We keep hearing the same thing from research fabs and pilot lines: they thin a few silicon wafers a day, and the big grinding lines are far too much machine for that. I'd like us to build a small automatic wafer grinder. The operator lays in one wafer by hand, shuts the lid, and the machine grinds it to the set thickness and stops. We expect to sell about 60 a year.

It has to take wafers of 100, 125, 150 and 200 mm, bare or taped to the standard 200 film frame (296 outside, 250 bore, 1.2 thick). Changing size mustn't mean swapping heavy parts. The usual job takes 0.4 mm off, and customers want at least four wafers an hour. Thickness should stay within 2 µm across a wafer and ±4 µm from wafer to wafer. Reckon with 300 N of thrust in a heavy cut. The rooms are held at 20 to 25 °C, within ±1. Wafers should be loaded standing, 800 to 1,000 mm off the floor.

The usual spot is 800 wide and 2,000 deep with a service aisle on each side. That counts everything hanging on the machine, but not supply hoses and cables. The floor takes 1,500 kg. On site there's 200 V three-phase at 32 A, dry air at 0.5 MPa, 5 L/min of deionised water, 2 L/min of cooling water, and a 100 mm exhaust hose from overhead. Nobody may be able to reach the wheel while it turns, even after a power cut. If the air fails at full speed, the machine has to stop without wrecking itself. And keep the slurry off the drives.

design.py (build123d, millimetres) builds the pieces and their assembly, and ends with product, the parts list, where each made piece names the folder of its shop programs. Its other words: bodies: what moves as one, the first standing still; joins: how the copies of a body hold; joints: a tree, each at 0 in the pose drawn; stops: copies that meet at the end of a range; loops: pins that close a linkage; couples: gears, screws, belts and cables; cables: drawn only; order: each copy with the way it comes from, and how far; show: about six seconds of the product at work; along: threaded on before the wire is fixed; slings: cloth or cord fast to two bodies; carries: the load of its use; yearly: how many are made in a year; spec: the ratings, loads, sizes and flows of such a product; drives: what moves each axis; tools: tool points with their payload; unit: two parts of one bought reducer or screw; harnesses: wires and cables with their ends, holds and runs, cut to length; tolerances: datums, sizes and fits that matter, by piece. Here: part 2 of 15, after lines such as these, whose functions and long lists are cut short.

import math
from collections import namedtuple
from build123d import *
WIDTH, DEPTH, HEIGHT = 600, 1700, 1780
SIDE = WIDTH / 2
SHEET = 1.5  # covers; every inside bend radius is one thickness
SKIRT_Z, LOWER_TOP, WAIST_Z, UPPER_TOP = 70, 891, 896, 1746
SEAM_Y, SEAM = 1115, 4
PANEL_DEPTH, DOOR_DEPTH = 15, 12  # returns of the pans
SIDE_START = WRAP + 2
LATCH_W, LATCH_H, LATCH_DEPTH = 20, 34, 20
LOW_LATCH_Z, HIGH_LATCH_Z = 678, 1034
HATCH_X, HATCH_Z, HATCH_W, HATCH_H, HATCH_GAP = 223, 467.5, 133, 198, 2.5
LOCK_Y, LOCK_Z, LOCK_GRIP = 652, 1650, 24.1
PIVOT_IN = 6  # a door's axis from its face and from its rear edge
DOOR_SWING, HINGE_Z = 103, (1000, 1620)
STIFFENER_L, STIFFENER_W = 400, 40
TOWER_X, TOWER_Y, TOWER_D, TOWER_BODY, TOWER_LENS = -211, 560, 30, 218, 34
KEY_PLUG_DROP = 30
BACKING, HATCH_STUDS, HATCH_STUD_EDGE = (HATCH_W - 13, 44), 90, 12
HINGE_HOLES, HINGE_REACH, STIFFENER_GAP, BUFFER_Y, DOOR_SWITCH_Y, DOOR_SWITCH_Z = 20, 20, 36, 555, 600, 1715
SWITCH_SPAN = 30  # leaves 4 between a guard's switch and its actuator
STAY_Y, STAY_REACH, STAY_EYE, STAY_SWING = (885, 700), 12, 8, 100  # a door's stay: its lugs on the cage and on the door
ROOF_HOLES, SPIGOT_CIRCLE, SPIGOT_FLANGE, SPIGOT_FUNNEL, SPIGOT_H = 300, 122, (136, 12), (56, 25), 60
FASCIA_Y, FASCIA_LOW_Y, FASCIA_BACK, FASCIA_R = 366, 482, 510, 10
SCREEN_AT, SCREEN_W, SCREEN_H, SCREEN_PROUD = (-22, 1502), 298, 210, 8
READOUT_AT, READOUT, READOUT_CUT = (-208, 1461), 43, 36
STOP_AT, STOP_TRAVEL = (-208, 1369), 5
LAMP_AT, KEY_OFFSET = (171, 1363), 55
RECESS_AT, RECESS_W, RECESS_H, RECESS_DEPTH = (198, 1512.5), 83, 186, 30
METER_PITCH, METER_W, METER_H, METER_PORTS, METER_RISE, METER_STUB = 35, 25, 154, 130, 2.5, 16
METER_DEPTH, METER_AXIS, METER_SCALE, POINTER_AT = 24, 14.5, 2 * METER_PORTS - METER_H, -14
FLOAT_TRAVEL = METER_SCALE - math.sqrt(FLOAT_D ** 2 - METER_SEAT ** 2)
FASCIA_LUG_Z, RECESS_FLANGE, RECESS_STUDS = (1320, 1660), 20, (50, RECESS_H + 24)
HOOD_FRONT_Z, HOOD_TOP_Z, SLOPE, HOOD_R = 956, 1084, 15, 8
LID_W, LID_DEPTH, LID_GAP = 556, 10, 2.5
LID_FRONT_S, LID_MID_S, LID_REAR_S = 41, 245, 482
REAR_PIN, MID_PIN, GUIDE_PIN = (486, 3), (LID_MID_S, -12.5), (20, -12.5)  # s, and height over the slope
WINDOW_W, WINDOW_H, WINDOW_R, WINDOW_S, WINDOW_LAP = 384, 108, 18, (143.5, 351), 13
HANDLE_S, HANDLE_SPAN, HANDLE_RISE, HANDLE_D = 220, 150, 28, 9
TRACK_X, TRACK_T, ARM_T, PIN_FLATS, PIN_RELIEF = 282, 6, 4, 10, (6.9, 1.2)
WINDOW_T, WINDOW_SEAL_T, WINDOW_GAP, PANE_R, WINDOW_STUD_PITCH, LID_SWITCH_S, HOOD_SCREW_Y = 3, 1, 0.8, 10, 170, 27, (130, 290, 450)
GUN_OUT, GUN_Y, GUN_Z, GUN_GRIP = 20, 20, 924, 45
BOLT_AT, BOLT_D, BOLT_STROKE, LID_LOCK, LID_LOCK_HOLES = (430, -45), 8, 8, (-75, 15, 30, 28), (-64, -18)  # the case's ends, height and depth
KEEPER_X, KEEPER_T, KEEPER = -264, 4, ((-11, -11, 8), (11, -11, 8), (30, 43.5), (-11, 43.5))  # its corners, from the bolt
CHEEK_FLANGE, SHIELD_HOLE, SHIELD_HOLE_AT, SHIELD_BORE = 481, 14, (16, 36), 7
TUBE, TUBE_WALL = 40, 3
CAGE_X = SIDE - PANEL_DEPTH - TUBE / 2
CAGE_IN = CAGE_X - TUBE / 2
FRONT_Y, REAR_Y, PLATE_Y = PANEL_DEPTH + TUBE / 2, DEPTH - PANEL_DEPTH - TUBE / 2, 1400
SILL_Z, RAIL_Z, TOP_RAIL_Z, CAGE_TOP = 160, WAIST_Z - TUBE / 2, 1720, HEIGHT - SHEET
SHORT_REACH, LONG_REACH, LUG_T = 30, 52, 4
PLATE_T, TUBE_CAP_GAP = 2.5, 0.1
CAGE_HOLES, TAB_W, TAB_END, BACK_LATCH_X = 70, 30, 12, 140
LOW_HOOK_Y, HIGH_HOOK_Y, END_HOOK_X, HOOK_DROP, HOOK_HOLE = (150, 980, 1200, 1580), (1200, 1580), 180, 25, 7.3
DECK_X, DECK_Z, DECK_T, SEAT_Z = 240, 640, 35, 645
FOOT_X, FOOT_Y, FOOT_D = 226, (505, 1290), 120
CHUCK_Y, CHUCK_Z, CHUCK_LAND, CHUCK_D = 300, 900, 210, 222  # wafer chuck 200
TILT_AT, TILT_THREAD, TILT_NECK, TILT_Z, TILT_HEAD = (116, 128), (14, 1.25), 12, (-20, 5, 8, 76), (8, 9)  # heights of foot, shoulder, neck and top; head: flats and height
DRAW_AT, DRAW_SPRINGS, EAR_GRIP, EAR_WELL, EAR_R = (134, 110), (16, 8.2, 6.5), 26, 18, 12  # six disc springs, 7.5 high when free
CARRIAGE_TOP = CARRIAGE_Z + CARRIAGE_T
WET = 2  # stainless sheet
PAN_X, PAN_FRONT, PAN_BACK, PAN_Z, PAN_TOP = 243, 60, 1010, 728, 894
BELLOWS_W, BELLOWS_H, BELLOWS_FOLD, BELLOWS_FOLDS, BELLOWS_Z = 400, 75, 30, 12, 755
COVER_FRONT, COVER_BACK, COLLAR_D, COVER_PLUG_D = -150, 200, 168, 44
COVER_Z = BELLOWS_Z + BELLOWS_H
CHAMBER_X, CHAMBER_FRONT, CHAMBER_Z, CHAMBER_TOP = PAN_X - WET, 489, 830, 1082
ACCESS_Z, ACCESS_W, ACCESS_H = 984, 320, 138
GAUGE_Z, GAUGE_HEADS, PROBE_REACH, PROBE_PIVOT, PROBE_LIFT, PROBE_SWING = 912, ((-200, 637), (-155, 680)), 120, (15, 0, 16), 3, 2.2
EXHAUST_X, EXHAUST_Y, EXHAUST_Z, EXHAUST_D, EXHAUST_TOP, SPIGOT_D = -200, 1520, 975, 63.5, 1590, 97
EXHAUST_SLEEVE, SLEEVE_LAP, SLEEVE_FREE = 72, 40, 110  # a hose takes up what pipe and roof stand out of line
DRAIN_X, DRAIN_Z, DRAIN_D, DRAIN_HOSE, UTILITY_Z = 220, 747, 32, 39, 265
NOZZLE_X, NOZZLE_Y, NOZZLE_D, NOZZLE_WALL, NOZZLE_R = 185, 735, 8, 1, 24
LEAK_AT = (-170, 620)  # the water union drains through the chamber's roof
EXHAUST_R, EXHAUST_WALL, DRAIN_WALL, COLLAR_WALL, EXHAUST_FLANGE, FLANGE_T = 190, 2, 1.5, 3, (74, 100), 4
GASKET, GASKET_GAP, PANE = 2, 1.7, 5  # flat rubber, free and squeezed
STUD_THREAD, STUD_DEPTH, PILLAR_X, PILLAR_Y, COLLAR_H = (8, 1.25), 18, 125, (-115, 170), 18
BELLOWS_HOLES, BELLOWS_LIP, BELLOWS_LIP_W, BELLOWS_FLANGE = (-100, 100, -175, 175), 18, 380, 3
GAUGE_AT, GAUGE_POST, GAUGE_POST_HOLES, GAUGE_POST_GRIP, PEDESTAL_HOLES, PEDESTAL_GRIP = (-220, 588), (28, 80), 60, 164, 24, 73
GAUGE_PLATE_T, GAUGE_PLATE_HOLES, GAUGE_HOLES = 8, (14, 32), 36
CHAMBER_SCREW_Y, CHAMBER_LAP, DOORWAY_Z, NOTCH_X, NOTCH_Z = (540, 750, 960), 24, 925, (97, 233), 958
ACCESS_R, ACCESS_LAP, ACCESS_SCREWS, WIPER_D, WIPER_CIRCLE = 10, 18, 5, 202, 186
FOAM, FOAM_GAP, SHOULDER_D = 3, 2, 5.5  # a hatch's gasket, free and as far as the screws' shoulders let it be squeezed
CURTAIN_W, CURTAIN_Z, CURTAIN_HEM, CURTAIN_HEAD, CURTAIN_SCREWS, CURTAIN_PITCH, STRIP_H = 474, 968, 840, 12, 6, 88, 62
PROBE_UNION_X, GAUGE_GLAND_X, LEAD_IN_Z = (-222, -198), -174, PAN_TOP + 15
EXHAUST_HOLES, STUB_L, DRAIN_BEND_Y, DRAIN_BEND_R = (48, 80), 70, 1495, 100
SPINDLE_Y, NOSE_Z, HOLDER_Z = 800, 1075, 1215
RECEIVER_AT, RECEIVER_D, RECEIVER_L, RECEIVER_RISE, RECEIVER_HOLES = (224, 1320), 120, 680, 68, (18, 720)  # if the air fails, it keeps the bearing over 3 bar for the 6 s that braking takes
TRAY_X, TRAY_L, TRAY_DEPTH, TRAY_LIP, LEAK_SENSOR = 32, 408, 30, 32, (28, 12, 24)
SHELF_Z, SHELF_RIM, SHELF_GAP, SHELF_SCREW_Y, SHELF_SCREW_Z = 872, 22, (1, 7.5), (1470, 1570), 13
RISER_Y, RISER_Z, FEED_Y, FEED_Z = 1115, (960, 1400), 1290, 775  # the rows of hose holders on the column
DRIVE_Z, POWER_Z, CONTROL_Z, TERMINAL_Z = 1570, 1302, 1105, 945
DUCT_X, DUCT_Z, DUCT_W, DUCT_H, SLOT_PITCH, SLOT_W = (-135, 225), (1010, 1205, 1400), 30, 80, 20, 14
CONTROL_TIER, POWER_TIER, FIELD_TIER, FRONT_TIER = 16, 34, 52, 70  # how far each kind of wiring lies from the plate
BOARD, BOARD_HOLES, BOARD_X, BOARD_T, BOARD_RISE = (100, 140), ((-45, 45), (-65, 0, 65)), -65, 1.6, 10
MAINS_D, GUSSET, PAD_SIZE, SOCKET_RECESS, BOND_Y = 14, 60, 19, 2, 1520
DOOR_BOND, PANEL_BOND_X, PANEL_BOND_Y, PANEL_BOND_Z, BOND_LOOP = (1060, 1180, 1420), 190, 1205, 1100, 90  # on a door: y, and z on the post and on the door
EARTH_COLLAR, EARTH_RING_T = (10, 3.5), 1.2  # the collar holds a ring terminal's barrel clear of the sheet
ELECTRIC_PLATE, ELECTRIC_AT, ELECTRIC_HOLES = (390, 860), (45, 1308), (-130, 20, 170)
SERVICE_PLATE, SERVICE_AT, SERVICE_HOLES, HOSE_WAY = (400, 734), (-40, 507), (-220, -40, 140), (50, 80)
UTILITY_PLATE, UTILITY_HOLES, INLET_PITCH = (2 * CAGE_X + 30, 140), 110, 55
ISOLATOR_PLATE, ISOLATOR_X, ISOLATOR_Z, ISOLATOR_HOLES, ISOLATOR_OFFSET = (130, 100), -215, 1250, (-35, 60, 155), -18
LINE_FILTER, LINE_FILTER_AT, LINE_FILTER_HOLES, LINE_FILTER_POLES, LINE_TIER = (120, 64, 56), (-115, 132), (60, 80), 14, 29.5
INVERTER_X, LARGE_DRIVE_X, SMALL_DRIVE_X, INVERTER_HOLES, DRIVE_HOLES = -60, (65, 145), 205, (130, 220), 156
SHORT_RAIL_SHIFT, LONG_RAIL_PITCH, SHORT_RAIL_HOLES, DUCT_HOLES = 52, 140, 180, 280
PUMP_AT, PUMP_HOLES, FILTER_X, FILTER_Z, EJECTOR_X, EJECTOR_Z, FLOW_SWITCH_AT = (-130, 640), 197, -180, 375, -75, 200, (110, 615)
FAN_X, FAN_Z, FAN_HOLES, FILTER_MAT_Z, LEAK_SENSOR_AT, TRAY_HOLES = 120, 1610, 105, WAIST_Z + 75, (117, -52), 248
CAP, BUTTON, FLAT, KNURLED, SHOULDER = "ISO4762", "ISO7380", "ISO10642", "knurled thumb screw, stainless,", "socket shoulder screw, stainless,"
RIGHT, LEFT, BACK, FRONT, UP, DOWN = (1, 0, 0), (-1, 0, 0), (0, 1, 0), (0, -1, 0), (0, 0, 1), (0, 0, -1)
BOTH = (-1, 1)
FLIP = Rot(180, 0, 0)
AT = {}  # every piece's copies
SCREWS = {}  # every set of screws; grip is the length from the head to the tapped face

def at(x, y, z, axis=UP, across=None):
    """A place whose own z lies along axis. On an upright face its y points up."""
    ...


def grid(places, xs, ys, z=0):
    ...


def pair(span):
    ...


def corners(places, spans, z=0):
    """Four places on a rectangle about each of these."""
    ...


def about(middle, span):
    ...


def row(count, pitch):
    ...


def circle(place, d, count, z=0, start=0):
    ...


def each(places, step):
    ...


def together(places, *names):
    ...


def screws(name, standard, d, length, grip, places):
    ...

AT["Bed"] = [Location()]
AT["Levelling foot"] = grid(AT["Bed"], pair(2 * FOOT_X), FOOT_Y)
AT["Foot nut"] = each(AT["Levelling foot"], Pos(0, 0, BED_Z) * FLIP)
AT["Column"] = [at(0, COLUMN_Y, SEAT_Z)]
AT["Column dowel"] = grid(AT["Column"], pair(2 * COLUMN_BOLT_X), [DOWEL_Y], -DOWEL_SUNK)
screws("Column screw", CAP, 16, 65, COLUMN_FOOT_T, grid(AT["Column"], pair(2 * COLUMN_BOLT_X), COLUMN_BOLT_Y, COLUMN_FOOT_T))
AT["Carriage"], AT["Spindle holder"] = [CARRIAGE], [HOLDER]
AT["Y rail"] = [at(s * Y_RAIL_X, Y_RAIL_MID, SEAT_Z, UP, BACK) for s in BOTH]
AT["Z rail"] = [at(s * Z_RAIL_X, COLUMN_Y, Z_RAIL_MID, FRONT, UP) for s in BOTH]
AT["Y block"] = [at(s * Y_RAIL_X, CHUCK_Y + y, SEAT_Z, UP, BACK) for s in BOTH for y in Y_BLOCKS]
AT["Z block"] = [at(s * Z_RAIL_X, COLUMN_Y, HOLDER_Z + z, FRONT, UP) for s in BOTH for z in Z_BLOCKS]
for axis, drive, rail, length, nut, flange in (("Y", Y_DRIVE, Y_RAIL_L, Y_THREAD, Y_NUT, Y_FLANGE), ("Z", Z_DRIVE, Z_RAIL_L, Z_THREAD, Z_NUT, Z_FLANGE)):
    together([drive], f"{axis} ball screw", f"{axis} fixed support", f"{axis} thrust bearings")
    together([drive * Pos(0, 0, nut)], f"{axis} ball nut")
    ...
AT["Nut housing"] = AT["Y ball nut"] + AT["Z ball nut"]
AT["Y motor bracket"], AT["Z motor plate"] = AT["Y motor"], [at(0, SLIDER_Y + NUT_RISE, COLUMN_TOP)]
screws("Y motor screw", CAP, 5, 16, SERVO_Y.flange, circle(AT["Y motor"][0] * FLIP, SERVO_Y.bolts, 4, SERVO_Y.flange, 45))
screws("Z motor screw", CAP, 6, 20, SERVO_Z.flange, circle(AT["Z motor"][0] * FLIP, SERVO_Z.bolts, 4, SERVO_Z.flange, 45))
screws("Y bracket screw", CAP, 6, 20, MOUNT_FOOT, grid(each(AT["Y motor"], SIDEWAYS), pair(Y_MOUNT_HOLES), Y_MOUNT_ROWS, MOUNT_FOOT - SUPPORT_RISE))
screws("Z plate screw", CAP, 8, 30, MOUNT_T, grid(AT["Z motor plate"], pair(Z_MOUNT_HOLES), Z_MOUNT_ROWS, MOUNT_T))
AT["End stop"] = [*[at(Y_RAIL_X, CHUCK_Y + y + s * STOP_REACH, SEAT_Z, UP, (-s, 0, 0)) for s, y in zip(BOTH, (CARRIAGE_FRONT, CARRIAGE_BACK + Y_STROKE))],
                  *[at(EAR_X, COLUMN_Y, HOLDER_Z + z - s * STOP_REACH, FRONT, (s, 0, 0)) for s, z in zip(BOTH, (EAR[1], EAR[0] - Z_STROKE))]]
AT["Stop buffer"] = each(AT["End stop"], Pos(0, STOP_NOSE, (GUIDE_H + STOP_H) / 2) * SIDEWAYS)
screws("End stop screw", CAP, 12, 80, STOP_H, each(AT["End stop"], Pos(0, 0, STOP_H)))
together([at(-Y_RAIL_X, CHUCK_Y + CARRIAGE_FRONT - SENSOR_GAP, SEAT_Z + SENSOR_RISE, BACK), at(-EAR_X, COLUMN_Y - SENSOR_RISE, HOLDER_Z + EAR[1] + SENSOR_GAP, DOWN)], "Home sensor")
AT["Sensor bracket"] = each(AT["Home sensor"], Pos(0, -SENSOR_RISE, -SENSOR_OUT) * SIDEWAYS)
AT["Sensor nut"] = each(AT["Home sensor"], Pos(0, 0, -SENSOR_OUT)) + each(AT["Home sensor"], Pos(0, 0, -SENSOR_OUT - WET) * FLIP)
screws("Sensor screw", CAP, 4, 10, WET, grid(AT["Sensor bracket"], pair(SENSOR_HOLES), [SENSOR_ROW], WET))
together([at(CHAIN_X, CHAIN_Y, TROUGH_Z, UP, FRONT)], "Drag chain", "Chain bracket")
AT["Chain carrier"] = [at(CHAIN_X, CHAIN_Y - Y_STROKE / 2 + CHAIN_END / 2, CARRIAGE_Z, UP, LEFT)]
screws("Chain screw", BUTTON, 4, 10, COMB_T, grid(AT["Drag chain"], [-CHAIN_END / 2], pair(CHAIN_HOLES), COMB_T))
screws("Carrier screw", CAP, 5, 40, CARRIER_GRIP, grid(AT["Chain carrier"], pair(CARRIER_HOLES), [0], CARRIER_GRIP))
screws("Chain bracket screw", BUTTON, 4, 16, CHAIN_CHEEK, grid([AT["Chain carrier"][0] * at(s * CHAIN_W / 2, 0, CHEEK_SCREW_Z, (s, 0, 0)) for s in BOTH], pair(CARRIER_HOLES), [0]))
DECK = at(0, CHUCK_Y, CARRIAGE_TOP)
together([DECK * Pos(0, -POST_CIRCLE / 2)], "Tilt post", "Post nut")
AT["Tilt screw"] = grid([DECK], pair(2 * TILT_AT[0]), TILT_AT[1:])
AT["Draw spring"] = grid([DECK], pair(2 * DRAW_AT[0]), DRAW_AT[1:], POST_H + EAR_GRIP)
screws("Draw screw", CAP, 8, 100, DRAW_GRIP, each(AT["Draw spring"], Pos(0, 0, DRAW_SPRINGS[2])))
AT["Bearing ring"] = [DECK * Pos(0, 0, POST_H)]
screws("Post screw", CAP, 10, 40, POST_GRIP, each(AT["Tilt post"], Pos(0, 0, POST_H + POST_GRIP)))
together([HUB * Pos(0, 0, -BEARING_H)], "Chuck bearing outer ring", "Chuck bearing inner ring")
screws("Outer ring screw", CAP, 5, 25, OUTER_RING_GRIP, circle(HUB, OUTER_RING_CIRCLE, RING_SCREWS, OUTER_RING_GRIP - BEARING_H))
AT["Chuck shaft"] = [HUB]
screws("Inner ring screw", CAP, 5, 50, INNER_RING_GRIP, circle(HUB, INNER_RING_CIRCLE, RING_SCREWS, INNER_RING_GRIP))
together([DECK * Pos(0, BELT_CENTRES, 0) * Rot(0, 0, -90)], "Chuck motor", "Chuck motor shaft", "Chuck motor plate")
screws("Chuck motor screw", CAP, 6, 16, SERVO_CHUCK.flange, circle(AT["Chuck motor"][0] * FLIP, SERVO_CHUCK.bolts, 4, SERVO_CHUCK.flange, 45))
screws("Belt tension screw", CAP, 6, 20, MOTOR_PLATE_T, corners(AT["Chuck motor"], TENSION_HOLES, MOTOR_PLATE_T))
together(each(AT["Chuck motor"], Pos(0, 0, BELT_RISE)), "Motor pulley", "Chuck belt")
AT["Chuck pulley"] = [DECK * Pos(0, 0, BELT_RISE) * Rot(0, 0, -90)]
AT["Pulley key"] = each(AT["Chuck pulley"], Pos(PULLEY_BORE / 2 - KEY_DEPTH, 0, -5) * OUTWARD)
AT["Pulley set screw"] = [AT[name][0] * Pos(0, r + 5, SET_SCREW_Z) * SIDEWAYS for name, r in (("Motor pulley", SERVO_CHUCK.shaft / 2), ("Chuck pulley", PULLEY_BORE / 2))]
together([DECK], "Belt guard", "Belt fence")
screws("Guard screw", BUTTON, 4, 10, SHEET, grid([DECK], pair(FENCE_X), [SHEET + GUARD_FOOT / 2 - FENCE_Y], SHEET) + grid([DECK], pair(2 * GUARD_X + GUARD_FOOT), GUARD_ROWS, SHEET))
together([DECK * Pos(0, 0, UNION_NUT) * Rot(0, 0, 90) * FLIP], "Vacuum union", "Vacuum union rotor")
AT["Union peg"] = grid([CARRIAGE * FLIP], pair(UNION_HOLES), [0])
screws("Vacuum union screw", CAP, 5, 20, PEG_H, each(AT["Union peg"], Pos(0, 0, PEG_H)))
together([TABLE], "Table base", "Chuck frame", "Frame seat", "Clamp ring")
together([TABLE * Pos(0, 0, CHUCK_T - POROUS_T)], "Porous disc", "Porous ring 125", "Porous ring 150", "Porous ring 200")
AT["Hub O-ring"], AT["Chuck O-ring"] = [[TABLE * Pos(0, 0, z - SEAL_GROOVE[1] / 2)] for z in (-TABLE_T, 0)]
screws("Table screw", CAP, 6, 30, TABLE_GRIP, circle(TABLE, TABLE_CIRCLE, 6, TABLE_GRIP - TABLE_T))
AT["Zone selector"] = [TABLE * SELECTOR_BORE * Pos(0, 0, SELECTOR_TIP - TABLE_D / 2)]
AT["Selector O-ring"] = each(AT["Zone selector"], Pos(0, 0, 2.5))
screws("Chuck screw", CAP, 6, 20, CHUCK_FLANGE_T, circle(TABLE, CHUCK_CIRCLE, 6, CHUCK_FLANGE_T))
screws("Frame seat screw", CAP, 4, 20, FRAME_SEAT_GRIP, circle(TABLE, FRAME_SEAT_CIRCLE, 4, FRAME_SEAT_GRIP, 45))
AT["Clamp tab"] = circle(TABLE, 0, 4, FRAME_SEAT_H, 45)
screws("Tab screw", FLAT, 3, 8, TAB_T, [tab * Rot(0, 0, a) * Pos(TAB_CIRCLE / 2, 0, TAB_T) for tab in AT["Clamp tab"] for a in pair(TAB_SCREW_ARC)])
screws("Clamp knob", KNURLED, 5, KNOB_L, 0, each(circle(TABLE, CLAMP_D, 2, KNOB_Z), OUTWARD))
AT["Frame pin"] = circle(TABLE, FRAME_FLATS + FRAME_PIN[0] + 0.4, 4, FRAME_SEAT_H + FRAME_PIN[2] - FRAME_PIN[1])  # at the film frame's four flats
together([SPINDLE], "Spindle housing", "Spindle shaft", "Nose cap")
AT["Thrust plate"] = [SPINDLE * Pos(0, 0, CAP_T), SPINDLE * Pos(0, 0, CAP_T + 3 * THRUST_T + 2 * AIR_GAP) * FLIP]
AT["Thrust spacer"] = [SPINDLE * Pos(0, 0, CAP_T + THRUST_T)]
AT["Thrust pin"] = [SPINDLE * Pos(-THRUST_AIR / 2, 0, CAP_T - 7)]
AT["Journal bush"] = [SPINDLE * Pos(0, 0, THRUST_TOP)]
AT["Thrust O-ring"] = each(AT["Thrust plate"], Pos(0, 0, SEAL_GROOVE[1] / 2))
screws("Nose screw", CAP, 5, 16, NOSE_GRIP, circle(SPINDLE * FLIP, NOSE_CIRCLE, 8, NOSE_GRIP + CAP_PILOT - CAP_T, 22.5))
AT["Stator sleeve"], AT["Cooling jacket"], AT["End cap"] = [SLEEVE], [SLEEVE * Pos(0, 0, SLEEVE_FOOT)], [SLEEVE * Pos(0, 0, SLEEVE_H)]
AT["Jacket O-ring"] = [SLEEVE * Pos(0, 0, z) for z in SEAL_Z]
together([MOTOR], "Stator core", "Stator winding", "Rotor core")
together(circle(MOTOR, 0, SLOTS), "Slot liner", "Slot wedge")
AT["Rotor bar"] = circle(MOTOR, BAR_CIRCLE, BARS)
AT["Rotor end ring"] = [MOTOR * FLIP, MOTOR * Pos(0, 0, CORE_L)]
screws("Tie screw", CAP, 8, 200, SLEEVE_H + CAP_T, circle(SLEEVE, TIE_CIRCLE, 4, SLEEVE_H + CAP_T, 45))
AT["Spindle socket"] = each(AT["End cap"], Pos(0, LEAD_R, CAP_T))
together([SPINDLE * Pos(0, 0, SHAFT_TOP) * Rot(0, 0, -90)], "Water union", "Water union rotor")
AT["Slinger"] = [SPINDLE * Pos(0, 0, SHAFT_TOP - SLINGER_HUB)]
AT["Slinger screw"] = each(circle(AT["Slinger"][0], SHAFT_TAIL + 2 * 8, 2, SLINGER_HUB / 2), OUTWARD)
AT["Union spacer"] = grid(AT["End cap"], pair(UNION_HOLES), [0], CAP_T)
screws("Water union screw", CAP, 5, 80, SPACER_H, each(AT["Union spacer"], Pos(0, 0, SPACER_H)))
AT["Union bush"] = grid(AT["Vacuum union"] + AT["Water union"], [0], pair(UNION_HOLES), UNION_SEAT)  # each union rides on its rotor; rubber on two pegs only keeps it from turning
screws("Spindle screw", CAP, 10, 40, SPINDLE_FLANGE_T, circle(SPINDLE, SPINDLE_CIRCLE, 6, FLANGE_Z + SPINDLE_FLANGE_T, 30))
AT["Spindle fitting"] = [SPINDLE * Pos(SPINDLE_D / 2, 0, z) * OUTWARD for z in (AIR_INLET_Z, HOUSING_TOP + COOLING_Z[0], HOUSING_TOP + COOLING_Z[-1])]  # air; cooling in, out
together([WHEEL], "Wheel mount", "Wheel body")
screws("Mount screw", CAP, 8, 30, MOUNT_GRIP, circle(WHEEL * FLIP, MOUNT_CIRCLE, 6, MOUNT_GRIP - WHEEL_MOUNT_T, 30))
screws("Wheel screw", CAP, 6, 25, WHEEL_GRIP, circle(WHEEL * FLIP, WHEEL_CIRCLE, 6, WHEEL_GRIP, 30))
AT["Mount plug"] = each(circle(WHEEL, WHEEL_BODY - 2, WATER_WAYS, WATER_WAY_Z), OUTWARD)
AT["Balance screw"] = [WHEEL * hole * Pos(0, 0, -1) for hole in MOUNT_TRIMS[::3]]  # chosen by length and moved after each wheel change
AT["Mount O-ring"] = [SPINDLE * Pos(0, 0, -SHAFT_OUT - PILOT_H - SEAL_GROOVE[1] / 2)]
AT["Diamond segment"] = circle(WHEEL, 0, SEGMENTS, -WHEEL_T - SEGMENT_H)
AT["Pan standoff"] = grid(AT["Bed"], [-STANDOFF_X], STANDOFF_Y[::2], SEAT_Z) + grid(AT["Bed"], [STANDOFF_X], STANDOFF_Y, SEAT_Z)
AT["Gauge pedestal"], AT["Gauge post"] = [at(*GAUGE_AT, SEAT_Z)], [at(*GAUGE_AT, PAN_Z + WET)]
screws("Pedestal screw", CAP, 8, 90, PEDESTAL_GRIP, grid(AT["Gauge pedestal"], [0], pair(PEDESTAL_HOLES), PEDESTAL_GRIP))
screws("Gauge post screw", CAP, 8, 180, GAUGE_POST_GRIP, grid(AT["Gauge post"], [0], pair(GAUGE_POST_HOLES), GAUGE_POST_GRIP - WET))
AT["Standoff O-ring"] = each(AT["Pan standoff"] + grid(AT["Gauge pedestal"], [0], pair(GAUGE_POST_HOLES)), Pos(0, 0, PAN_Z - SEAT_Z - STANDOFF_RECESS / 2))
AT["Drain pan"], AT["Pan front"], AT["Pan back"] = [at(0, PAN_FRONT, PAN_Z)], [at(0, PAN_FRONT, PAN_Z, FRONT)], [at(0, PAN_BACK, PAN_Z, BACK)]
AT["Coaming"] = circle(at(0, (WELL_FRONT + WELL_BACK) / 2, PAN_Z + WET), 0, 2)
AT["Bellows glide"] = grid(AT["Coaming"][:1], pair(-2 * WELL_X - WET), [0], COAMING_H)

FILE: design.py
screws("Pan screw", BUTTON, 8, 16, WET, each(AT["Pan standoff"], Pos(0, 0, PAN_Z + WET - SEAT_Z)))
AT["Cover pillar"] = grid([DECK], pair(2 * PILLAR_X), PILLAR_Y)
AT["Table cover"], AT["Cover collar"] = [at(0, CHUCK_Y, COVER_Z)], [at(0, CHUCK_Y, COVER_Z + WET)]
AT["Cover end"] = [at(0, CHUCK_Y + COVER_FRONT, BELLOWS_Z, BACK), at(0, CHUCK_Y + COVER_BACK, BELLOWS_Z, FRONT)]
AT["Cover plug"] = grid(AT["Table cover"], pair(TILT_AT[0] + DRAW_AT[0]), [(TILT_AT[1] + DRAW_AT[1]) / 2])  # over the tilt screws
screws("Cover screw", BUTTON, 5, 10, WET, each(AT["Cover pillar"], Pos(0, 0, COVER_Z + WET - CARRIAGE_TOP)))
FRONT_BELLOWS, REAR_BELLOWS = CHUCK_Y + COVER_FRONT - PAN_FRONT, PAN_BACK - CHUCK_Y - COVER_BACK
AT["Front bellows"], AT["Rear bellows"] = [at(0, PAN_FRONT, BELLOWS_Z, BACK)], [at(0, PAN_BACK, BELLOWS_Z, FRONT)]
screws("Inner bellows screw", BUTTON, 4, 6, WET, grid(AT["Table cover"], BELLOWS_HOLES, (COVER_FRONT + 10, COVER_BACK - 10), 2 * WET))
screws("Outer bellows screw", BUTTON, 4, 8, BELLOWS_FLANGE, grid(AT["Front bellows"] + AT["Rear bellows"], BELLOWS_HOLES, [BELLOWS_H + BELLOWS_LIP / 2], BELLOWS_FLANGE))
AT["Gauge plate"] = [at(*GAUGE_AT, GAUGE_Z)]
together([at(x, y, GAUGE_Z + GAUGE_PLATE_T) for x, y in GAUGE_HEADS], "Gauge head", "Gauge probe")
screws("Gauge plate screw", CAP, 5, 16, GAUGE_PLATE_T, corners(AT["Gauge plate"], GAUGE_PLATE_HOLES, GAUGE_PLATE_T))
GAUGE_PORT, GAUGE_LEAD = at(-20, 23, 10, BACK), at(-5, 15, 24, BACK)
screws("Gauge screw", CAP, 4, 14, GAUGE_PLATE_T, each(grid(AT["Gauge head"], pair(GAUGE_HOLES), [0], -GAUGE_PLATE_T), FLIP))
AT["Chamber shell"] = [at(0, SPINDLE_Y, CHAMBER_TOP)]
AT["Chamber front"], AT["Chamber back"] = [at(0, CHAMBER_FRONT, CHAMBER_TOP, FRONT)], [at(0, PAN_BACK - WET, CHAMBER_TOP, BACK)]
screws("Chamber screw", BUTTON, 4, 6, WET, [at(s * PAN_X, y, CHAMBER_Z + CHAMBER_LAP / 2, (s, 0, 0)) for s in BOTH for y in CHAMBER_SCREW_Y])
AT["Hatch gasket"] = [at(s * CHAMBER_X, SPINDLE_Y, ACCESS_Z, (s, 0, 0)) for s in BOTH]
AT["Chamber hatch"] = each(AT["Hatch gasket"], Pos(0, 0, FOAM_GAP))  # fixed guards: it takes a key to reach the wheel
screws("Hatch screw", SHOULDER, 4, 13, PANE + FOAM_GAP, [*grid(AT["Chamber hatch"], row(ACCESS_SCREWS, (ACCESS_W + ACCESS_LAP) / (ACCESS_SCREWS - 1)), pair(ACCESS_H + ACCESS_LAP), PANE),
                                                         *grid(AT["Chamber hatch"], pair(ACCESS_W + ACCESS_LAP), [0], PANE)])
AT["Spindle wiper"], AT["Wiper ring"] = AT["Chamber shell"], each(AT["Chamber shell"], Pos(0, 0, GASKET))
screws("Wiper screw", BUTTON, 4, 8, GASKET + WET, circle(AT["Wiper ring"][0], WIPER_CIRCLE, 6, WET))
AT["Splash curtain"] = [at(0, CHAMBER_FRONT - WET, CURTAIN_Z, FRONT)]
AT["Curtain strip"] = each(AT["Splash curtain"], Pos(0, 0, GASKET))
screws("Curtain screw", BUTTON, 4, 8, GASKET + WET, grid(AT["Curtain strip"], row(CURTAIN_SCREWS, CURTAIN_PITCH), [0], WET))
together([at(NOZZLE_X, NOZZLE_Y, CHAMBER_TOP)], "Coolant nozzle", "Nozzle union")
AT["Ejector union"] = [at(-DRAIN_X, PAN_BACK + WET, FEED_Z + 6, BACK)]  # the ejector blows into the pan
AT["Ejector union nut"] = each(AT["Ejector union"], Pos(0, 0, -WET) * FLIP)
AT["Probe union"] = [at(x, PAN_BACK, LEAD_IN_Z, BACK) for x in PROBE_UNION_X]
AT["Probe union nut"] = each(AT["Probe union"], Pos(0, 0, -WET) * FLIP)
AT["Leak union"] = [at(*LEAK_AT, CHAMBER_TOP)]
AT["Leak union nut"] = each(AT["Leak union"], Pos(0, 0, -WET) * FLIP)
AT["Gauge gland"] = [at(GAUGE_GLAND_X, PAN_BACK, LEAD_IN_Z, BACK)]
AT["Gauge gland nut"] = each(AT["Gauge gland"], Pos(0, 0, -WET) * FLIP)
AT["Exhaust gasket"] = [at(EXHAUST_X, PAN_BACK, EXHAUST_Z, BACK)]
AT["Exhaust flange"], AT["Exhaust pipe"] = each(AT["Exhaust gasket"], Pos(0, 0, GASKET_GAP)), [at(EXHAUST_X, EXHAUST_Y, EXHAUST_Z)]
EXHAUST_LINE = ((0, PAN_BACK + GASKET_GAP + FLANGE_T - EXHAUST_Y, 0), (0, 0, 0), (0, 0, EXHAUST_TOP - EXHAUST_Z))
screws("Exhaust screw", CAP, 4, 10, FLANGE_T + GASKET_GAP, corners(AT["Exhaust flange"], EXHAUST_HOLES, FLANGE_T))
UTILITY_Y = REAR_Y + TUBE / 2 + PLATE_T
AT["Drain stub"] = [at(DRAIN_X, PAN_BACK, DRAIN_Z, BACK), at(DRAIN_X, UTILITY_Y - STUB_L / 2, UTILITY_Z, BACK)]
AT["Drain hose"] = [at(DRAIN_X, PAN_BACK + STUB_L / 2, DRAIN_Z)]
AT["Hose clip"] = [AT["Drain stub"][0] * Pos(0, 0, 52), AT["Drain stub"][1] * Pos(0, 0, 12)]
AT["Sheet nut"], SHEET_NUTS = [], {}


def clinch(sheet, name, which=slice(None)):
    """Clinch nuts behind a wet sheet, for a set of screws or a part of it."""
    for place in AT[name][which]:
        AT["Sheet nut"].append(place * Pos(0, 0, -SCREWS[name].grip - WET) * FLIP)
        SHEET_NUTS.setdefault(sheet, []).append(f"Sheet nut-{len(AT['Sheet nut'])}")


clinch("Pan front", "Outer bellows screw", slice(len(BELLOWS_HOLES)))
clinch("Pan back", "Outer bellows screw", slice(len(BELLOWS_HOLES), None))
clinch("Table cover", "Inner bellows screw")
clinch("Chamber front", "Curtain screw")
clinch("Chamber back", "Exhaust screw")
for name in ("Chamber screw", "Hatch screw", "Wiper screw"):
    clinch("Chamber shell", name)

# Cage
HALF = {}  # half sizes of tubes and panels, about their origins


def tubes(name, way, start, end, spots):
    """Tubes from start to end along way, one through each spot of the other two coordinates."""
    k = way.index(1)
    AT[name] = [at(*spot[:k], (start + end) / 2, *spot[k:], way) for spot in spots]
    HALF[name] = (TUBE / 2, TUBE / 2, (end - start) / 2)


CAGE_SIDES, EDGE = pair(2 * CAGE_X), TUBE / 2
tubes("Sill", BACK, FRONT_Y - EDGE, REAR_Y + EDGE, [(x, SILL_Z) for x in CAGE_SIDES])
tubes("Front post", UP, SILL_Z + EDGE, RAIL_Z - EDGE, [(x, FRONT_Y) for x in CAGE_SIDES])
tubes("Middle post", UP, SILL_Z + EDGE, CAGE_TOP, [(x, SEAM_Y) for x in CAGE_SIDES])
tubes("Rear post", UP, SILL_Z + EDGE, CAGE_TOP, [(x, REAR_Y) for x in CAGE_SIDES])
tubes("Fascia post", UP, WAIST_Z, CAGE_TOP, [(x, FASCIA_BACK) for x in CAGE_SIDES])
tubes("Waist rail", BACK, FRONT_Y - EDGE, SEAM_Y - EDGE, [(x, RAIL_Z) for x in CAGE_SIDES])
tubes("Top rail", BACK, FASCIA_BACK + EDGE, SEAM_Y - EDGE, [(x, TOP_RAIL_Z) for x in CAGE_SIDES])
AT["Top rail"][1] *= Rot(0, 0, 180)
tubes("Rear rail", BACK, SEAM_Y + EDGE, REAR_Y - EDGE, [(x, z) for z in (RAIL_Z, TOP_RAIL_Z) for x in CAGE_SIDES])
tubes("End cross tube", RIGHT, -CAGE_IN, CAGE_IN, [(FRONT_Y, SILL_Z), (REAR_Y, SILL_Z), (FRONT_Y, RAIL_Z), (REAR_Y, RAIL_Z), (REAR_Y, TOP_RAIL_Z)])
tubes("Plate cross tube", RIGHT, -CAGE_IN, CAGE_IN, [(PLATE_Y, z) for z in (SILL_Z, RAIL_Z, TOP_RAIL_Z)])
tubes("Roof cross tube", RIGHT, -CAGE_IN, CAGE_IN, [(y, CAGE_TOP - EDGE) for y in (FASCIA_BACK, SEAM_Y)])
TUBES = list(HALF)
OPEN_ENDS = {"Sill": BOTH, "Waist rail": [-1], "Middle post": [1], "Rear post": [1], "Fascia post": [1]}
AT["Tube cap"] = [tube * Rot(90 - 90 * s, 0, 0) * Pos(0, 0, HALF[name][2]) for name, ends in OPEN_ENDS.items() for tube in AT[name] for s in ends]
screws("Cage screw", CAP, 10, 25, TUBE_WALL, grid(AT["Bed"], CAGE_SIDES, [y + dy for y in FOOT_Y for dy in pair(CAGE_HOLES)], SILL_Z - EDGE + TUBE_WALL))

# Panels: their middles lie in the outer face


def side_panels(name, y0, y1, z0, z1):
    for s, hand in zip(BOTH, ("Left", "Right")):
        AT[f"{hand} {name}"] = [at(s * SIDE, (y0 + y1) / 2, (z0 + z1) / 2, (s, 0, 0))]
        HALF[f"{hand} {name}"] = ((y1 - y0) / 2, (z1 - z0) / 2, 0)


def end_panel(name, y, way, z0, z1):
    AT[name], HALF[name] = [at(0, y, (z0 + z1) / 2, way)], (SIDE, (z1 - z0) / 2, 0)


side_panels("front panel", SIDE_START, SEAM_Y - SEAM / 2, SKIRT_Z, LOWER_TOP)
side_panels("rear panel", SEAM_Y + SEAM / 2, DEPTH - SIDE_START, SKIRT_Z, LOWER_TOP)
side_panels("upper panel", SEAM_Y + SEAM / 2, DEPTH - SIDE_START, WAIST_Z, UPPER_TOP)
end_panel("Front panel", 0, FRONT, SKIRT_Z, LOWER_TOP)
end_panel("Lower back panel", DEPTH, BACK, SKIRT_Z, LOWER_TOP)
end_panel("Upper back panel", DEPTH, BACK, WAIST_Z, UPPER_TOP)
PANELS = [name for name in HALF if name not in TUBES]
side_panels("door", FASCIA_BACK + 3, SEAM_Y - SEAM / 2, WAIST_Z, UPPER_TOP)
DOORS = ["Left door", "Right door"]
LUG_X = SIDE - LATCH_DEPTH
AT["Long lug"] = [*[at(s * LUG_X, y, LOW_LATCH_Z, (s, 0, 0), way) for s in BOTH for y, way in ((FRONT_Y + EDGE, BACK), (SEAM_Y - EDGE, FRONT))],
                  *[at(s * CAGE_IN, y, LOW_LATCH_Z, out, (-s, 0, 0)) for s in BOTH for y, out in ((LATCH_DEPTH, FRONT), (DEPTH - LATCH_DEPTH, BACK))],
                  *[at(x, DEPTH - LATCH_DEPTH, WAIST_Z, BACK, UP) for x in pair(2 * BACK_LATCH_X)]]
LATCH_LUGS = [at(s * LUG_X, y, z, (s, 0, 0), way) for s in BOTH for z in (LOW_LATCH_Z, HIGH_LATCH_Z) for y, way in ((SEAM_Y + EDGE, BACK), (REAR_Y - EDGE, FRONT))]
LOCK_KEEPERS = [at(s * LUG_X, LOCK_Y, TOP_RAIL_Z - EDGE, (s, 0, 0), DOWN) for s in BOTH]
ROOF_LUGS = [at(s * CAGE_X, REAR_Y - EDGE, CAGE_TOP, UP, FRONT) for s in BOTH]
AT["Short lug"] = LATCH_LUGS + LOCK_KEEPERS + ROOF_LUGS
AT["Panel latch"] = [at(*p.position, tuple(round(v) for v in Plane(p).z_dir)) for p in each(AT["Long lug"], Pos(LONG_REACH, 0, LATCH_DEPTH)) + each(LATCH_LUGS, Pos(SHORT_REACH, 0, LATCH_DEPTH))]
screws("Latch screw", BUTTON, 5, 20, 12, each(AT["Panel latch"], Pos(0, 0, 12 - LATCH_DEPTH)))
AT["Panel hook"] = [*[at(s * CAGE_X, y, z + EDGE, UP, (s, 0, 0)) for s in BOTH for z, ys in ((SILL_Z, LOW_HOOK_Y), (TOP_RAIL_Z, HIGH_HOOK_Y)) for y in ys],
                    *[at(x, y, z + EDGE, UP, out) for x in pair(2 * END_HOOK_X) for y, z, out in ((FRONT_Y, SILL_Z, FRONT), (REAR_Y, SILL_Z, BACK), (REAR_Y, TOP_RAIL_Z, BACK))]]
screws("Panel peg", CAP, 4, 6, 0, AT["Panel hook"])
together([at(x, 0, HATCH_Z, FRONT) for x in pair(2 * HATCH_X)], "Front hatch")
AT["Hatch backing"] = [hatch * Rot(0, 0, a) * Pos(0, HATCH_H / 2, -SHEET) for hatch in AT["Front hatch"] for a in (0, 180)]
AT["Hatch stud"] = each(grid(AT["Hatch backing"], pair(HATCH_STUDS), [-HATCH_STUD_EDGE]), FLIP)
AT["Hatch nut"] = each(AT["Hatch stud"], Pos(0, 0, SHEET))
AT["Panel key plug"] = [at(CAGE_IN - LONG_REACH, 0, LOW_LATCH_Z - KEY_PLUG_DROP, FRONT)]
AT["Key plug nut"] = each(AT["Panel key plug"], Pos(0, 0, -SHEET) * FLIP)

# Doors
DOOR_AXIS = (SIDE - PIVOT_IN, SEAM_Y - SEAM / 2 - PIVOT_IN)
together([at(s * DOOR_AXIS[0], DOOR_AXIS[1], z, (0, 0, -s), (-s, 0, 0)) for s in BOTH for z in HINGE_Z], "Door hinge arm", "Door hinge leaf")
AT["Door stiffener"] = [at(s * (SIDE - SHEET), DOOR_AXIS[1] - STIFFENER_GAP - STIFFENER_L / 2, z, (-s, 0, 0)) for s in BOTH for z in HINGE_Z]
AT["Stay lug"] = [lug for s in BOTH for lug in (at(s * LUG_X, STAY_Y[0], TOP_RAIL_Z - EDGE, (s, 0, 0), DOWN), at(s * (SIDE - 2 * SHEET), STAY_Y[1], HINGE_Z[1] + LUG_T / 2, UP, (-s, 0, 0)))]
screws("Door hinge screw", CAP, 5, 16, 8, [hinge * Pos(DOOR_AXIS[0] - CAGE_X, -HINGE_REACH, z) * Rot(90, 0, 0) for hinge in AT["Door hinge arm"] for z in pair(HINGE_HOLES)])
together([at(s * SIDE, LOCK_Y, LOCK_Z, (s, 0, 0)) for s in BOTH], "Door lock", "Door lock plug")
AT["Door lock cam"] = each(AT["Door lock"], Pos(0, 0, -LOCK_GRIP) * Rot(0, 180, 90))
screws("Cam screw", BUTTON, 4, 8, 2, each(AT["Door lock cam"], Pos(0, 0, 2)))
AT["Door lock nut"] = each(AT["Door lock"], Pos(0, 0, -SHEET) * FLIP)
AT["Door buffer"] = [at(s * (CAGE_X + EDGE), BUFFER_Y, TOP_RAIL_Z, (s, 0, 0)) for s in BOTH]
AT["Door seal"] = [at(s * (CAGE_X + EDGE), FASCIA_BACK + 2, (WAIST_Z + UPPER_TOP) / 2, (s, 0, 0), (0, 0, -s)) for s in BOTH]  # the door's front edge sinks into it
AT["Door switch"] = [at(s * (CAGE_X + EDGE), DOOR_SWITCH_Y, DOOR_SWITCH_Z, (s, 0, 0)) for s in BOTH]
together(each(AT["Door switch"], Pos(0, -SWITCH_SPAN, PANEL_DEPTH - SHEET - LUG_T) * FLIP), "Door actuator", "Actuator pad")
AT["Door switch"][0] *= Rot(0, 0, 180)
SWITCH_HOLES, SWITCH_SEAT, SWITCH_SOCKET = pair(22), 4.5, at(26, 0, 6.5, RIGHT)
screws("Door switch screw", CAP, 4, 8, SWITCH_SEAT, grid([AT[name][k] for k in (0, 1) for name in ("Door switch", "Door actuator")], SWITCH_HOLES, [0], SWITCH_SEAT))

# Roof, tower and duct
ROOF_FRONT = FASCIA_BACK + 1
AT["Roof"] = [at(0, (ROOF_FRONT + DEPTH) / 2, HEIGHT)]
AT["Side roof seal"] = [at(s * (SIDE - SHEET), (ROOF_FRONT + DEPTH - PANEL_DEPTH) / 2, UPPER_TOP, (-s, 0, 0)) for s in BOTH]  # dust strips inside the lip; doors and panels only brush them
AT["Rear roof seal"] = [at(0, DEPTH - SHEET, UPPER_TOP, FRONT)]
screws("Roof screw", BUTTON, 5, 10, SHEET, grid(AT["Bed"], pair(ROOF_HOLES), (FASCIA_BACK + 10, SEAM_Y + 10), HEIGHT) + each(ROOF_LUGS, Pos(SHORT_REACH, 0, SHEET)))
TOWER = at(TOWER_X, TOWER_Y, HEIGHT)
AT["Tower body"], AT["Tower nut"] = [TOWER], [TOWER * Pos(0, 0, -SHEET) * FLIP]
for k, name in enumerate(("Green lens", "Amber lens", "Red lens", "Tower cap")):
    AT[name] = [TOWER * Pos(0, 0, TOWER_BODY + k * TOWER_LENS)]
together([at(EXHAUST_X, EXHAUST_Y, HEIGHT)], "Roof spigot", "Exhaust duct")
AT["Duct clip"] = each(AT["Exhaust duct"], Pos(0, 0, 12))
AT["Exhaust sleeve"] = [at(EXHAUST_X, EXHAUST_Y, EXHAUST_TOP - SLEEVE_LAP)]
AT["Sleeve clip"] = [at(EXHAUST_X, EXHAUST_Y, z) for z in about(EXHAUST_TOP + SLEEVE_FREE / 2, SLEEVE_FREE + SLEEVE_LAP)]
screws("Spigot screw", BUTTON, 4, 10, SHEET, circle(AT["Roof spigot"][0], SPIGOT_CIRCLE, 4, start=45))

# Hood and lid
LID = Pos(0, 0, HOOD_FRONT_Z) * Rot(SLOPE, 0, 0)
FRONT_LEAF, REAR_LEAF = (LID_FRONT_S, LID_MID_S - 1), (LID_MID_S + 1, LID_REAR_S)
AT["Hood"] = [at(0, 0, WAIST_Z)]
AT["Left hood cheek"], AT["Right hood cheek"] = [at(-SIDE, 0, WAIST_Z)], [at(SIDE, 0, WAIST_Z)]
AT["Splash shield"] = [at(s * (SIDE - SHEET), CHEEK_FLANGE - SHEET, WAIST_Z + SHEET, UP, (-s, 0, 0)) for s in BOTH]
AT["Shield grommet"], AT["Shield plug"] = [[at(*(shield * Pos(SHIELD_HOLE_AT[0], 0, SHIELD_HOLE_AT[1])).position + Vector(0, SHEET / 2), FRONT)] for shield in AT["Splash shield"]]
AT["Hood nut"] = grid(AT["Hood"], CAGE_SIDES, HOOD_SCREW_Y, SHEET)
screws("Hood screw", CAP, 5, 8, TUBE_WALL, each(AT["Hood nut"], Pos(0, 0, -SHEET - TUBE_WALL) * FLIP))
AT["Lid track"] = grid([LID], pair(2 * TRACK_X + TRACK_T), GUIDE_PIN[:1], GUIDE_PIN[1])
AT["Front lid leaf"], AT["Rear lid leaf"] = [LID * Pos(0, sum(FRONT_LEAF) / 2)], [LID * Pos(0, sum(REAR_LEAF) / 2)]
together([LID * Pos(0, *REAR_PIN)], "Lid hinge fixed leaf", "Lid hinge moving leaf")
together([LID * Pos(0, *MID_PIN)], "Fold hinge rear leaf", "Fold hinge front leaf")
ARM_X = LID_W / 2 - SHEET - ARM_T / 2
AT["Lid arm"] = grid([LID], pair(2 * ARM_X), GUIDE_PIN[:1], GUIDE_PIN[1])
AT["Guide pin"] = [arm * Rot(0, -90 * s, 0) * Pos(0, 0, ARM_T / 2) for s, arm in zip(BOTH, AT["Lid arm"])]
AT["Window gasket"] = grid([LID], [0], WINDOW_S, -SHEET)
AT["Window"] = each(AT["Window gasket"], Pos(0, 0, -WINDOW_GAP))  # it stops on the flanges of its studs
AT["Window stud"] = each(grid(AT["Window gasket"], row(3, WINDOW_STUD_PITCH), pair(WINDOW_H + WINDOW_LAP)), FLIP)
AT["Window nut"] = each(AT["Window stud"], Pos(0, 0, WINDOW_GAP + WINDOW_T))
AT["Lid handle"] = [LID * Pos(0, HANDLE_S)]
screws("Handle screw", BUTTON, 4, 10, SHEET, each(grid(AT["Lid handle"], pair(HANDLE_SPAN), [0], -SHEET), FLIP))
AT["Lid switch"], AT["Lid actuator"] = [LID * Pos(0, LID_SWITCH_S, -SHEET) * Rot(0, 180, 0)], [LID * Pos(0, LID_SWITCH_S + SWITCH_SPAN, -SHEET) * FLIP]
AT["Lid switch stud"] = grid(AT["Lid switch"] + AT["Lid actuator"], SWITCH_HOLES, [0])
AT["Lid switch nut"] = each(AT["Lid switch stud"], Pos(0, 0, SWITCH_SEAT))
together([LID * at(SHEET - SIDE, *BOLT_AT, RIGHT)], "Lid lock", "Lid lock bolt")
AT["Lid keeper"] = [LID * Pos(KEEPER_X, *BOLT_AT)]
AT["Lid lock stud"] = grid(AT["Lid lock"], LID_LOCK_HOLES, [0])
AT["Lid lock nut"] = each(AT["Lid lock stud"], Pos(0, 0, SWITCH_SEAT))
LOCK_SOCKET = at(-40, -LID_LOCK[2] / 2 - 8, SHIELD_HOLE_AT[0], FRONT)

GUN = at(SIDE + GUN_OUT, GUN_Y, GUN_Z)
together([GUN * at(-GUN_OUT, GUN_GRIP, 0, RIGHT)], "Gun clip", "Gun clip stud")
AT["Gun clip nut"] = each(AT["Gun clip"], Pos(0, 0, 0.8))
together([GUN], "Air gun", "Coiled hose")
COIL_TOP, COIL_END, COIL_TAIL, COIL_R, COIL_TURNS = (49, -50, -126), (28, -50, -552), (41, -50, -672), 25, 9.125
AT["Hose plug"], PLUG_L = [GUN * Pos(COIL_TAIL)], 38

# Fascia
AT["Fascia"] = [at(0, FASCIA_Y, HEIGHT)]
AT["Fascia cheek"] = [at(x, FASCIA_Y, HEIGHT) for x in pair(WIDTH - SHEET)]
AT["Fascia lug"] = [at(s * (SIDE - SHEET), FASCIA_BACK - EDGE, z, BACK, (-s, 0, 0)) for s in BOTH for z in FASCIA_LUG_Z]
FASCIA_REACH = SIDE - SHEET - CAGE_X
screws("Fascia screw", CAP, 5, 8, TUBE_WALL, each(AT["Fascia lug"], Pos(FASCIA_REACH, 0, TUBE_WALL)))


def on_fascia(x, z):
    return [at(x, FASCIA_Y, z, FRONT)]


BEHIND = Pos(0, 0, -SHEET) * FLIP
together(on_fascia(*SCREEN_AT), "Touch panel", "Touch glass", "Touch panel clamp")
together(on_fascia(*READOUT_AT), "Vacuum readout", "Readout display", "Readout clamp")
READOUT_PORT, READOUT_SOCKET = Pos(0, 8, -40) * FLIP, Pos(0, -10, -30) * FLIP
CONTACTS, LAMP_CONTACTS = Pos(0, 0, -47) * FLIP, Pos(0, 0, -40) * FLIP
together(on_fascia(*STOP_AT), "Stop legend", "Stop switch", "Stop button")
together(on_fascia(*LAMP_AT), "Power lamp")
together(grid(AT["Power lamp"], pair(2 * KEY_OFFSET), [0]), "Key switch", "Key")
AT["Switch nut"], AT["Lamp nut"] = each(AT["Stop switch"] + AT["Key switch"], BEHIND), each(AT["Power lamp"], BEHIND)
AT["Meter recess"] = each(on_fascia(*RECESS_AT), Pos(0, 0, -SHEET))
AT["Recess stud"] = each(corners(AT["Meter recess"], RECESS_STUDS), FLIP)
AT["Recess nut"] = each(AT["Recess stud"], Pos(0, 0, SHEET))
together(grid(AT["Meter recess"], pair(METER_PITCH), [METER_RISE], SHEET - RECESS_DEPTH), "Flowmeter", "Flowmeter tube", "Flowmeter knob")
AT["Flowmeter nut"] = each(grid(AT["Flowmeter"], [0], pair(METER_PORTS)), BEHIND)
AT["Flowmeter float"] = each(AT["Flowmeter"], Pos(0, -FLOAT_TRAVEL / 2, METER_AXIS))

# Electrical bay and services; both plates face the rear
PLATE_FACE = PLATE_Y + EDGE + PLATE_T


def on_plate(*spots, rise=0):
    return [at(x, PLATE_FACE + rise, z, BACK) for x, z in spots]


AT["Electrical plate"], AT["Service plate"] = on_plate(ELECTRIC_AT), on_plate(SERVICE_AT)
screws("Electrical plate screw", BUTTON, 5, 10, PLATE_T, on_plate(*[(x, z + 10) for x in ELECTRIC_HOLES for z in (RAIL_Z, TOP_RAIL_Z)]))
screws("Service plate screw", BUTTON, 5, 10, PLATE_T, on_plate(*[(x, z - 10) for x in SERVICE_HOLES for z in (SILL_Z, RAIL_Z)]))
BAY_X = sum(DUCT_X) / 2
AT["Spindle inverter"], AT["Small servo drive"] = on_plate((INVERTER_X, DRIVE_Z)), on_plate((SMALL_DRIVE_X, DRIVE_Z))
AT["Large servo drive"] = on_plate(*[(x, DRIVE_Z) for x in LARGE_DRIVE_X])
AT["Long DIN rail"], AT["Short DIN rail"] = on_plate((BAY_X, POWER_Z)), on_plate((BAY_X + SHORT_RAIL_SHIFT, CONTROL_Z), (BAY_X, TERMINAL_Z))
together(on_plate(*[(BAY_X, z) for z in DUCT_Z]), "Level duct", "Level duct lid")
together([at(x, PLATE_FACE, DUCT_Z[1], BACK, way) for x, way in zip(DUCT_X, (UP, DOWN))], "Upright duct", "Upright duct lid")
screws("DIN rail screw", BUTTON, 4, 6, 1, grid(AT["Long DIN rail"], row(3, LONG_RAIL_PITCH), [0], 1) + grid(AT["Short DIN rail"], pair(SHORT_RAIL_HOLES), [0], 1))
screws("Duct screw", BUTTON, 4, 6, 1.5, grid(AT["Level duct"] + AT["Upright duct"], pair(DUCT_HOLES), [0], 1.5))
RAIL_DEVICES = {  # width, height, depth, depth of the shoulders, terminals in a row, and the tiers of the rows
    "Main breaker": (53.4, 85, 68, 44, 3, POWER_TIER), "Servo breaker": (53.4, 85, 68, 44, 3, POWER_TIER), "Control breaker": (35.6, 85, 68, 44, 2, POWER_TIER),
    "Contactor": (45, 85, 97, 68, 4, CONTROL_TIER, POWER_TIER), "Safety relay": (22.5, 100, 110, 80, 4, FIELD_TIER, FRONT_TIER), "Power supply": (40, 125, 113, 100, 4, FIELD_TIER, POWER_TIER),
    "Controller": (130, 100, 70, 48, 20, CONTROL_TIER), "IO module": (70, 100, 70, 48, 0), "Supply terminals": (74.4, 48, 42, 31.5, 12, CONTROL_TIER), "Earth terminals": (49.2, 48, 47, 38, 6, POWER_TIER)}
END_CLAMP_W = 8


def on_rail(rail, *names):
    """Sets devices side by side on a rail, and gives the places of the row's two end clamps."""
    length = sum(RAIL_DEVICES[name][0] for name in names)
    x = length / 2
    for name in names:
        AT.setdefault(name, []).append(rail * Pos(x - RAIL_DEVICES[name][0] / 2, 0, 2))
        x -= RAIL_DEVICES[name][0]
    return grid([rail], pair(-length - END_CLAMP_W), [0], 2)


ROWS = {"Long DIN rail": [("Safety relay", "Power supply", "Control breaker", "Main breaker", "Contactor", "Contactor", "Servo breaker")],
        "Short DIN rail": [("IO module", "Controller"), ("Supply terminals", "Earth terminals")]}
ROW_ENDS = [on_rail(rail, *names) for kind in ROWS for rail, names in zip(AT[kind], ROWS[kind])]
AT["Rail end clamp"] = [ends[k] for k in (0, 1) for ends in ROW_ENDS]
AT["Rail clamp screw"] = each(AT["Rail end clamp"], Pos(0, 15, 21.5))
AT["Interface board"] = on_plate((BOARD_X, CONTROL_Z), rise=BOARD_RISE)
AT["Board standoff"] = grid(AT["Interface board"], *BOARD_HOLES, -BOARD_RISE)
screws("Board screw", BUTTON, 3, 6, BOARD_T, grid(AT["Interface board"], *BOARD_HOLES, BOARD_T))
AT["Lubricator"], AT["Filter regulator"] = on_plate(PUMP_AT), on_plate((FILTER_X, FILTER_Z))
screws("Lubricator screw", BUTTON, 5, 10, 6, grid(AT["Lubricator"], pair(PUMP_HOLES), [0], 6))
AT["Vacuum ejector"], AT["Flow switch"] = on_plate((EJECTOR_X, EJECTOR_Z)), on_plate(FLOW_SWITCH_AT)
AT["Air receiver"] = [at(RECEIVER_AT[0], PLATE_FACE - PLATE_T, RECEIVER_AT[1], FRONT)]
RECEIVER_PORTS = grid([Location()], [0], (-280, -220), RECEIVER_RISE + RECEIVER_D / 2 + 8)
AT["Check valve"], AT["Receiver fitting"] = [each(AT["Air receiver"], mouth) for mouth in RECEIVER_PORTS]
screws("Receiver screw", CAP, 5, 8, 4, corners(AT["Air receiver"], RECEIVER_HOLES, 4))
screws("Ejector screw", CAP, 4, 25, 22, grid(AT["Vacuum ejector"], pair(45.5), [-12], 22))
screws("Service screw", CAP, 4, 8, 3, grid(AT["Flow switch"], pair(46), [-26], 3) + grid(AT["Filter regulator"], pair(70), [30], 3))
AT["Utility plate"], AT["Isolator plate"] = [at(0, UTILITY_Y, UTILITY_Z, BACK)], [at(ISOLATOR_X, UTILITY_Y, ISOLATOR_Z, BACK)]
screws("Utility plate screw", BUTTON, 5, 10, PLATE_T, grid(AT["Utility plate"], CAGE_SIDES, pair(UTILITY_HOLES)) + grid(AT["Isolator plate"], [CAGE_X + ISOLATOR_X], ISOLATOR_HOLES))
INLETS = grid(AT["Utility plate"], row(5, INLET_PITCH), [0])
AT["Bulkhead union"], AT["Small bulkhead union"] = INLETS[2::2], INLETS[:2] + INLETS[3:4]  # grinding water and air; cooling in, cooling out and outside vacuum
AT["Small bulkhead nut"] = each(AT["Small bulkhead union"], Pos(0, 0, -PLATE_T) * FLIP) + each(AT["Nozzle union"], Pos(0, 0, -WET) * FLIP)
AT["Bulkhead nut"] = each(AT["Bulkhead union"], Pos(0, 0, -PLATE_T) * FLIP)
AT["Gland gusset"] = AT["Gland nut"] = [at(GUSSET / 2 - CAGE_IN, REAR_Y - EDGE - GUSSET / 2, SILL_Z)]
AT["Mains gland"] = each(AT["Gland gusset"], Pos(0, 0, -LUG_T) * FLIP)
TRAY_W = REAR_Y - PLATE_Y - TUBE
AT["Drip tray"] = [at(TRAY_X, (PLATE_Y + REAR_Y) / 2, SILL_Z - EDGE)]
AT["Tray end"] = grid(AT["Drip tray"], pair(TRAY_L + SHEET), [0])
AT["Splash shelf"] = [at(0, PLATE_FACE, SHELF_Z)]
screws("Shelf screw", BUTTON, 5, 10, SHEET, [at(s * (CAGE_IN - SHEET), y, SHELF_Z + SHELF_SCREW_Z, (-s, 0, 0)) for s in BOTH for y in SHELF_SCREW_Y])
screws("Tray screw", BUTTON, 5, 10, SHEET, each(corners(AT["Drip tray"], (TRAY_HOLES, TRAY_W + TUBE), -SHEET), FLIP))
together(each(AT["Drip tray"], Pos(*LEAK_SENSOR_AT, SHEET - TRAY_DEPTH)), "Tray stud", "Leak sensor")
AT["Leak sensor nut"] = each(AT["Leak sensor"], Pos(0, 0, 3))
AT["Earth stud"] = [at(CAGE_X, BOND_Y, WAIST_Z), at(-CAGE_X, REAR_Y - EDGE, ISOLATOR_Z + LINE_FILTER_AT[1] + 1.5 * LINE_FILTER_POLES, FRONT, LEFT)]
BONDS = {  # the covers that swing, or hang round the live bay: a stud on the cage and one on the cover; each lead leaves along -x
    **{door: (at(s * CAGE_X, SEAM_Y - EDGE, DOOR_BOND[1], FRONT, DOWN), at(s * (SIDE - SHEET), DOOR_BOND[0], DOOR_BOND[2], (-s, 0, 0), UP)) for s, door in zip(BOTH, DOORS)},
    **{f"{hand} upper panel": (at(s * CAGE_X, PANEL_BOND_Y, WAIST_Z, UP, FRONT), at(s * (SIDE - SHEET), PANEL_BOND_Y, PANEL_BOND_Z, (-s, 0, 0), FRONT)) for s, hand in zip(BOTH, ("Left", "Right"))},
    "Upper back panel": (at(PANEL_BOND_X, REAR_Y - 5, WAIST_Z), at(PANEL_BOND_X, DEPTH - SHEET, PANEL_BOND_Z, FRONT, RIGHT))}
AT["Earth stud"] += [studs[k] for k in (0, 1) for studs in BONDS.values()]
AT["Earth nut"] = each(AT["Earth stud"], Pos(0, 0, EARTH_COLLAR[1] + EARTH_RING_T))
together(grid(AT["Isolator plate"], [ISOLATOR_OFFSET], [0]), "Isolator", "Isolator handle")
AT["Mains filter"] = each(AT["Isolator plate"], Pos(*LINE_FILTER_AT, -PLATE_T) * Rot(0, 180, 0))
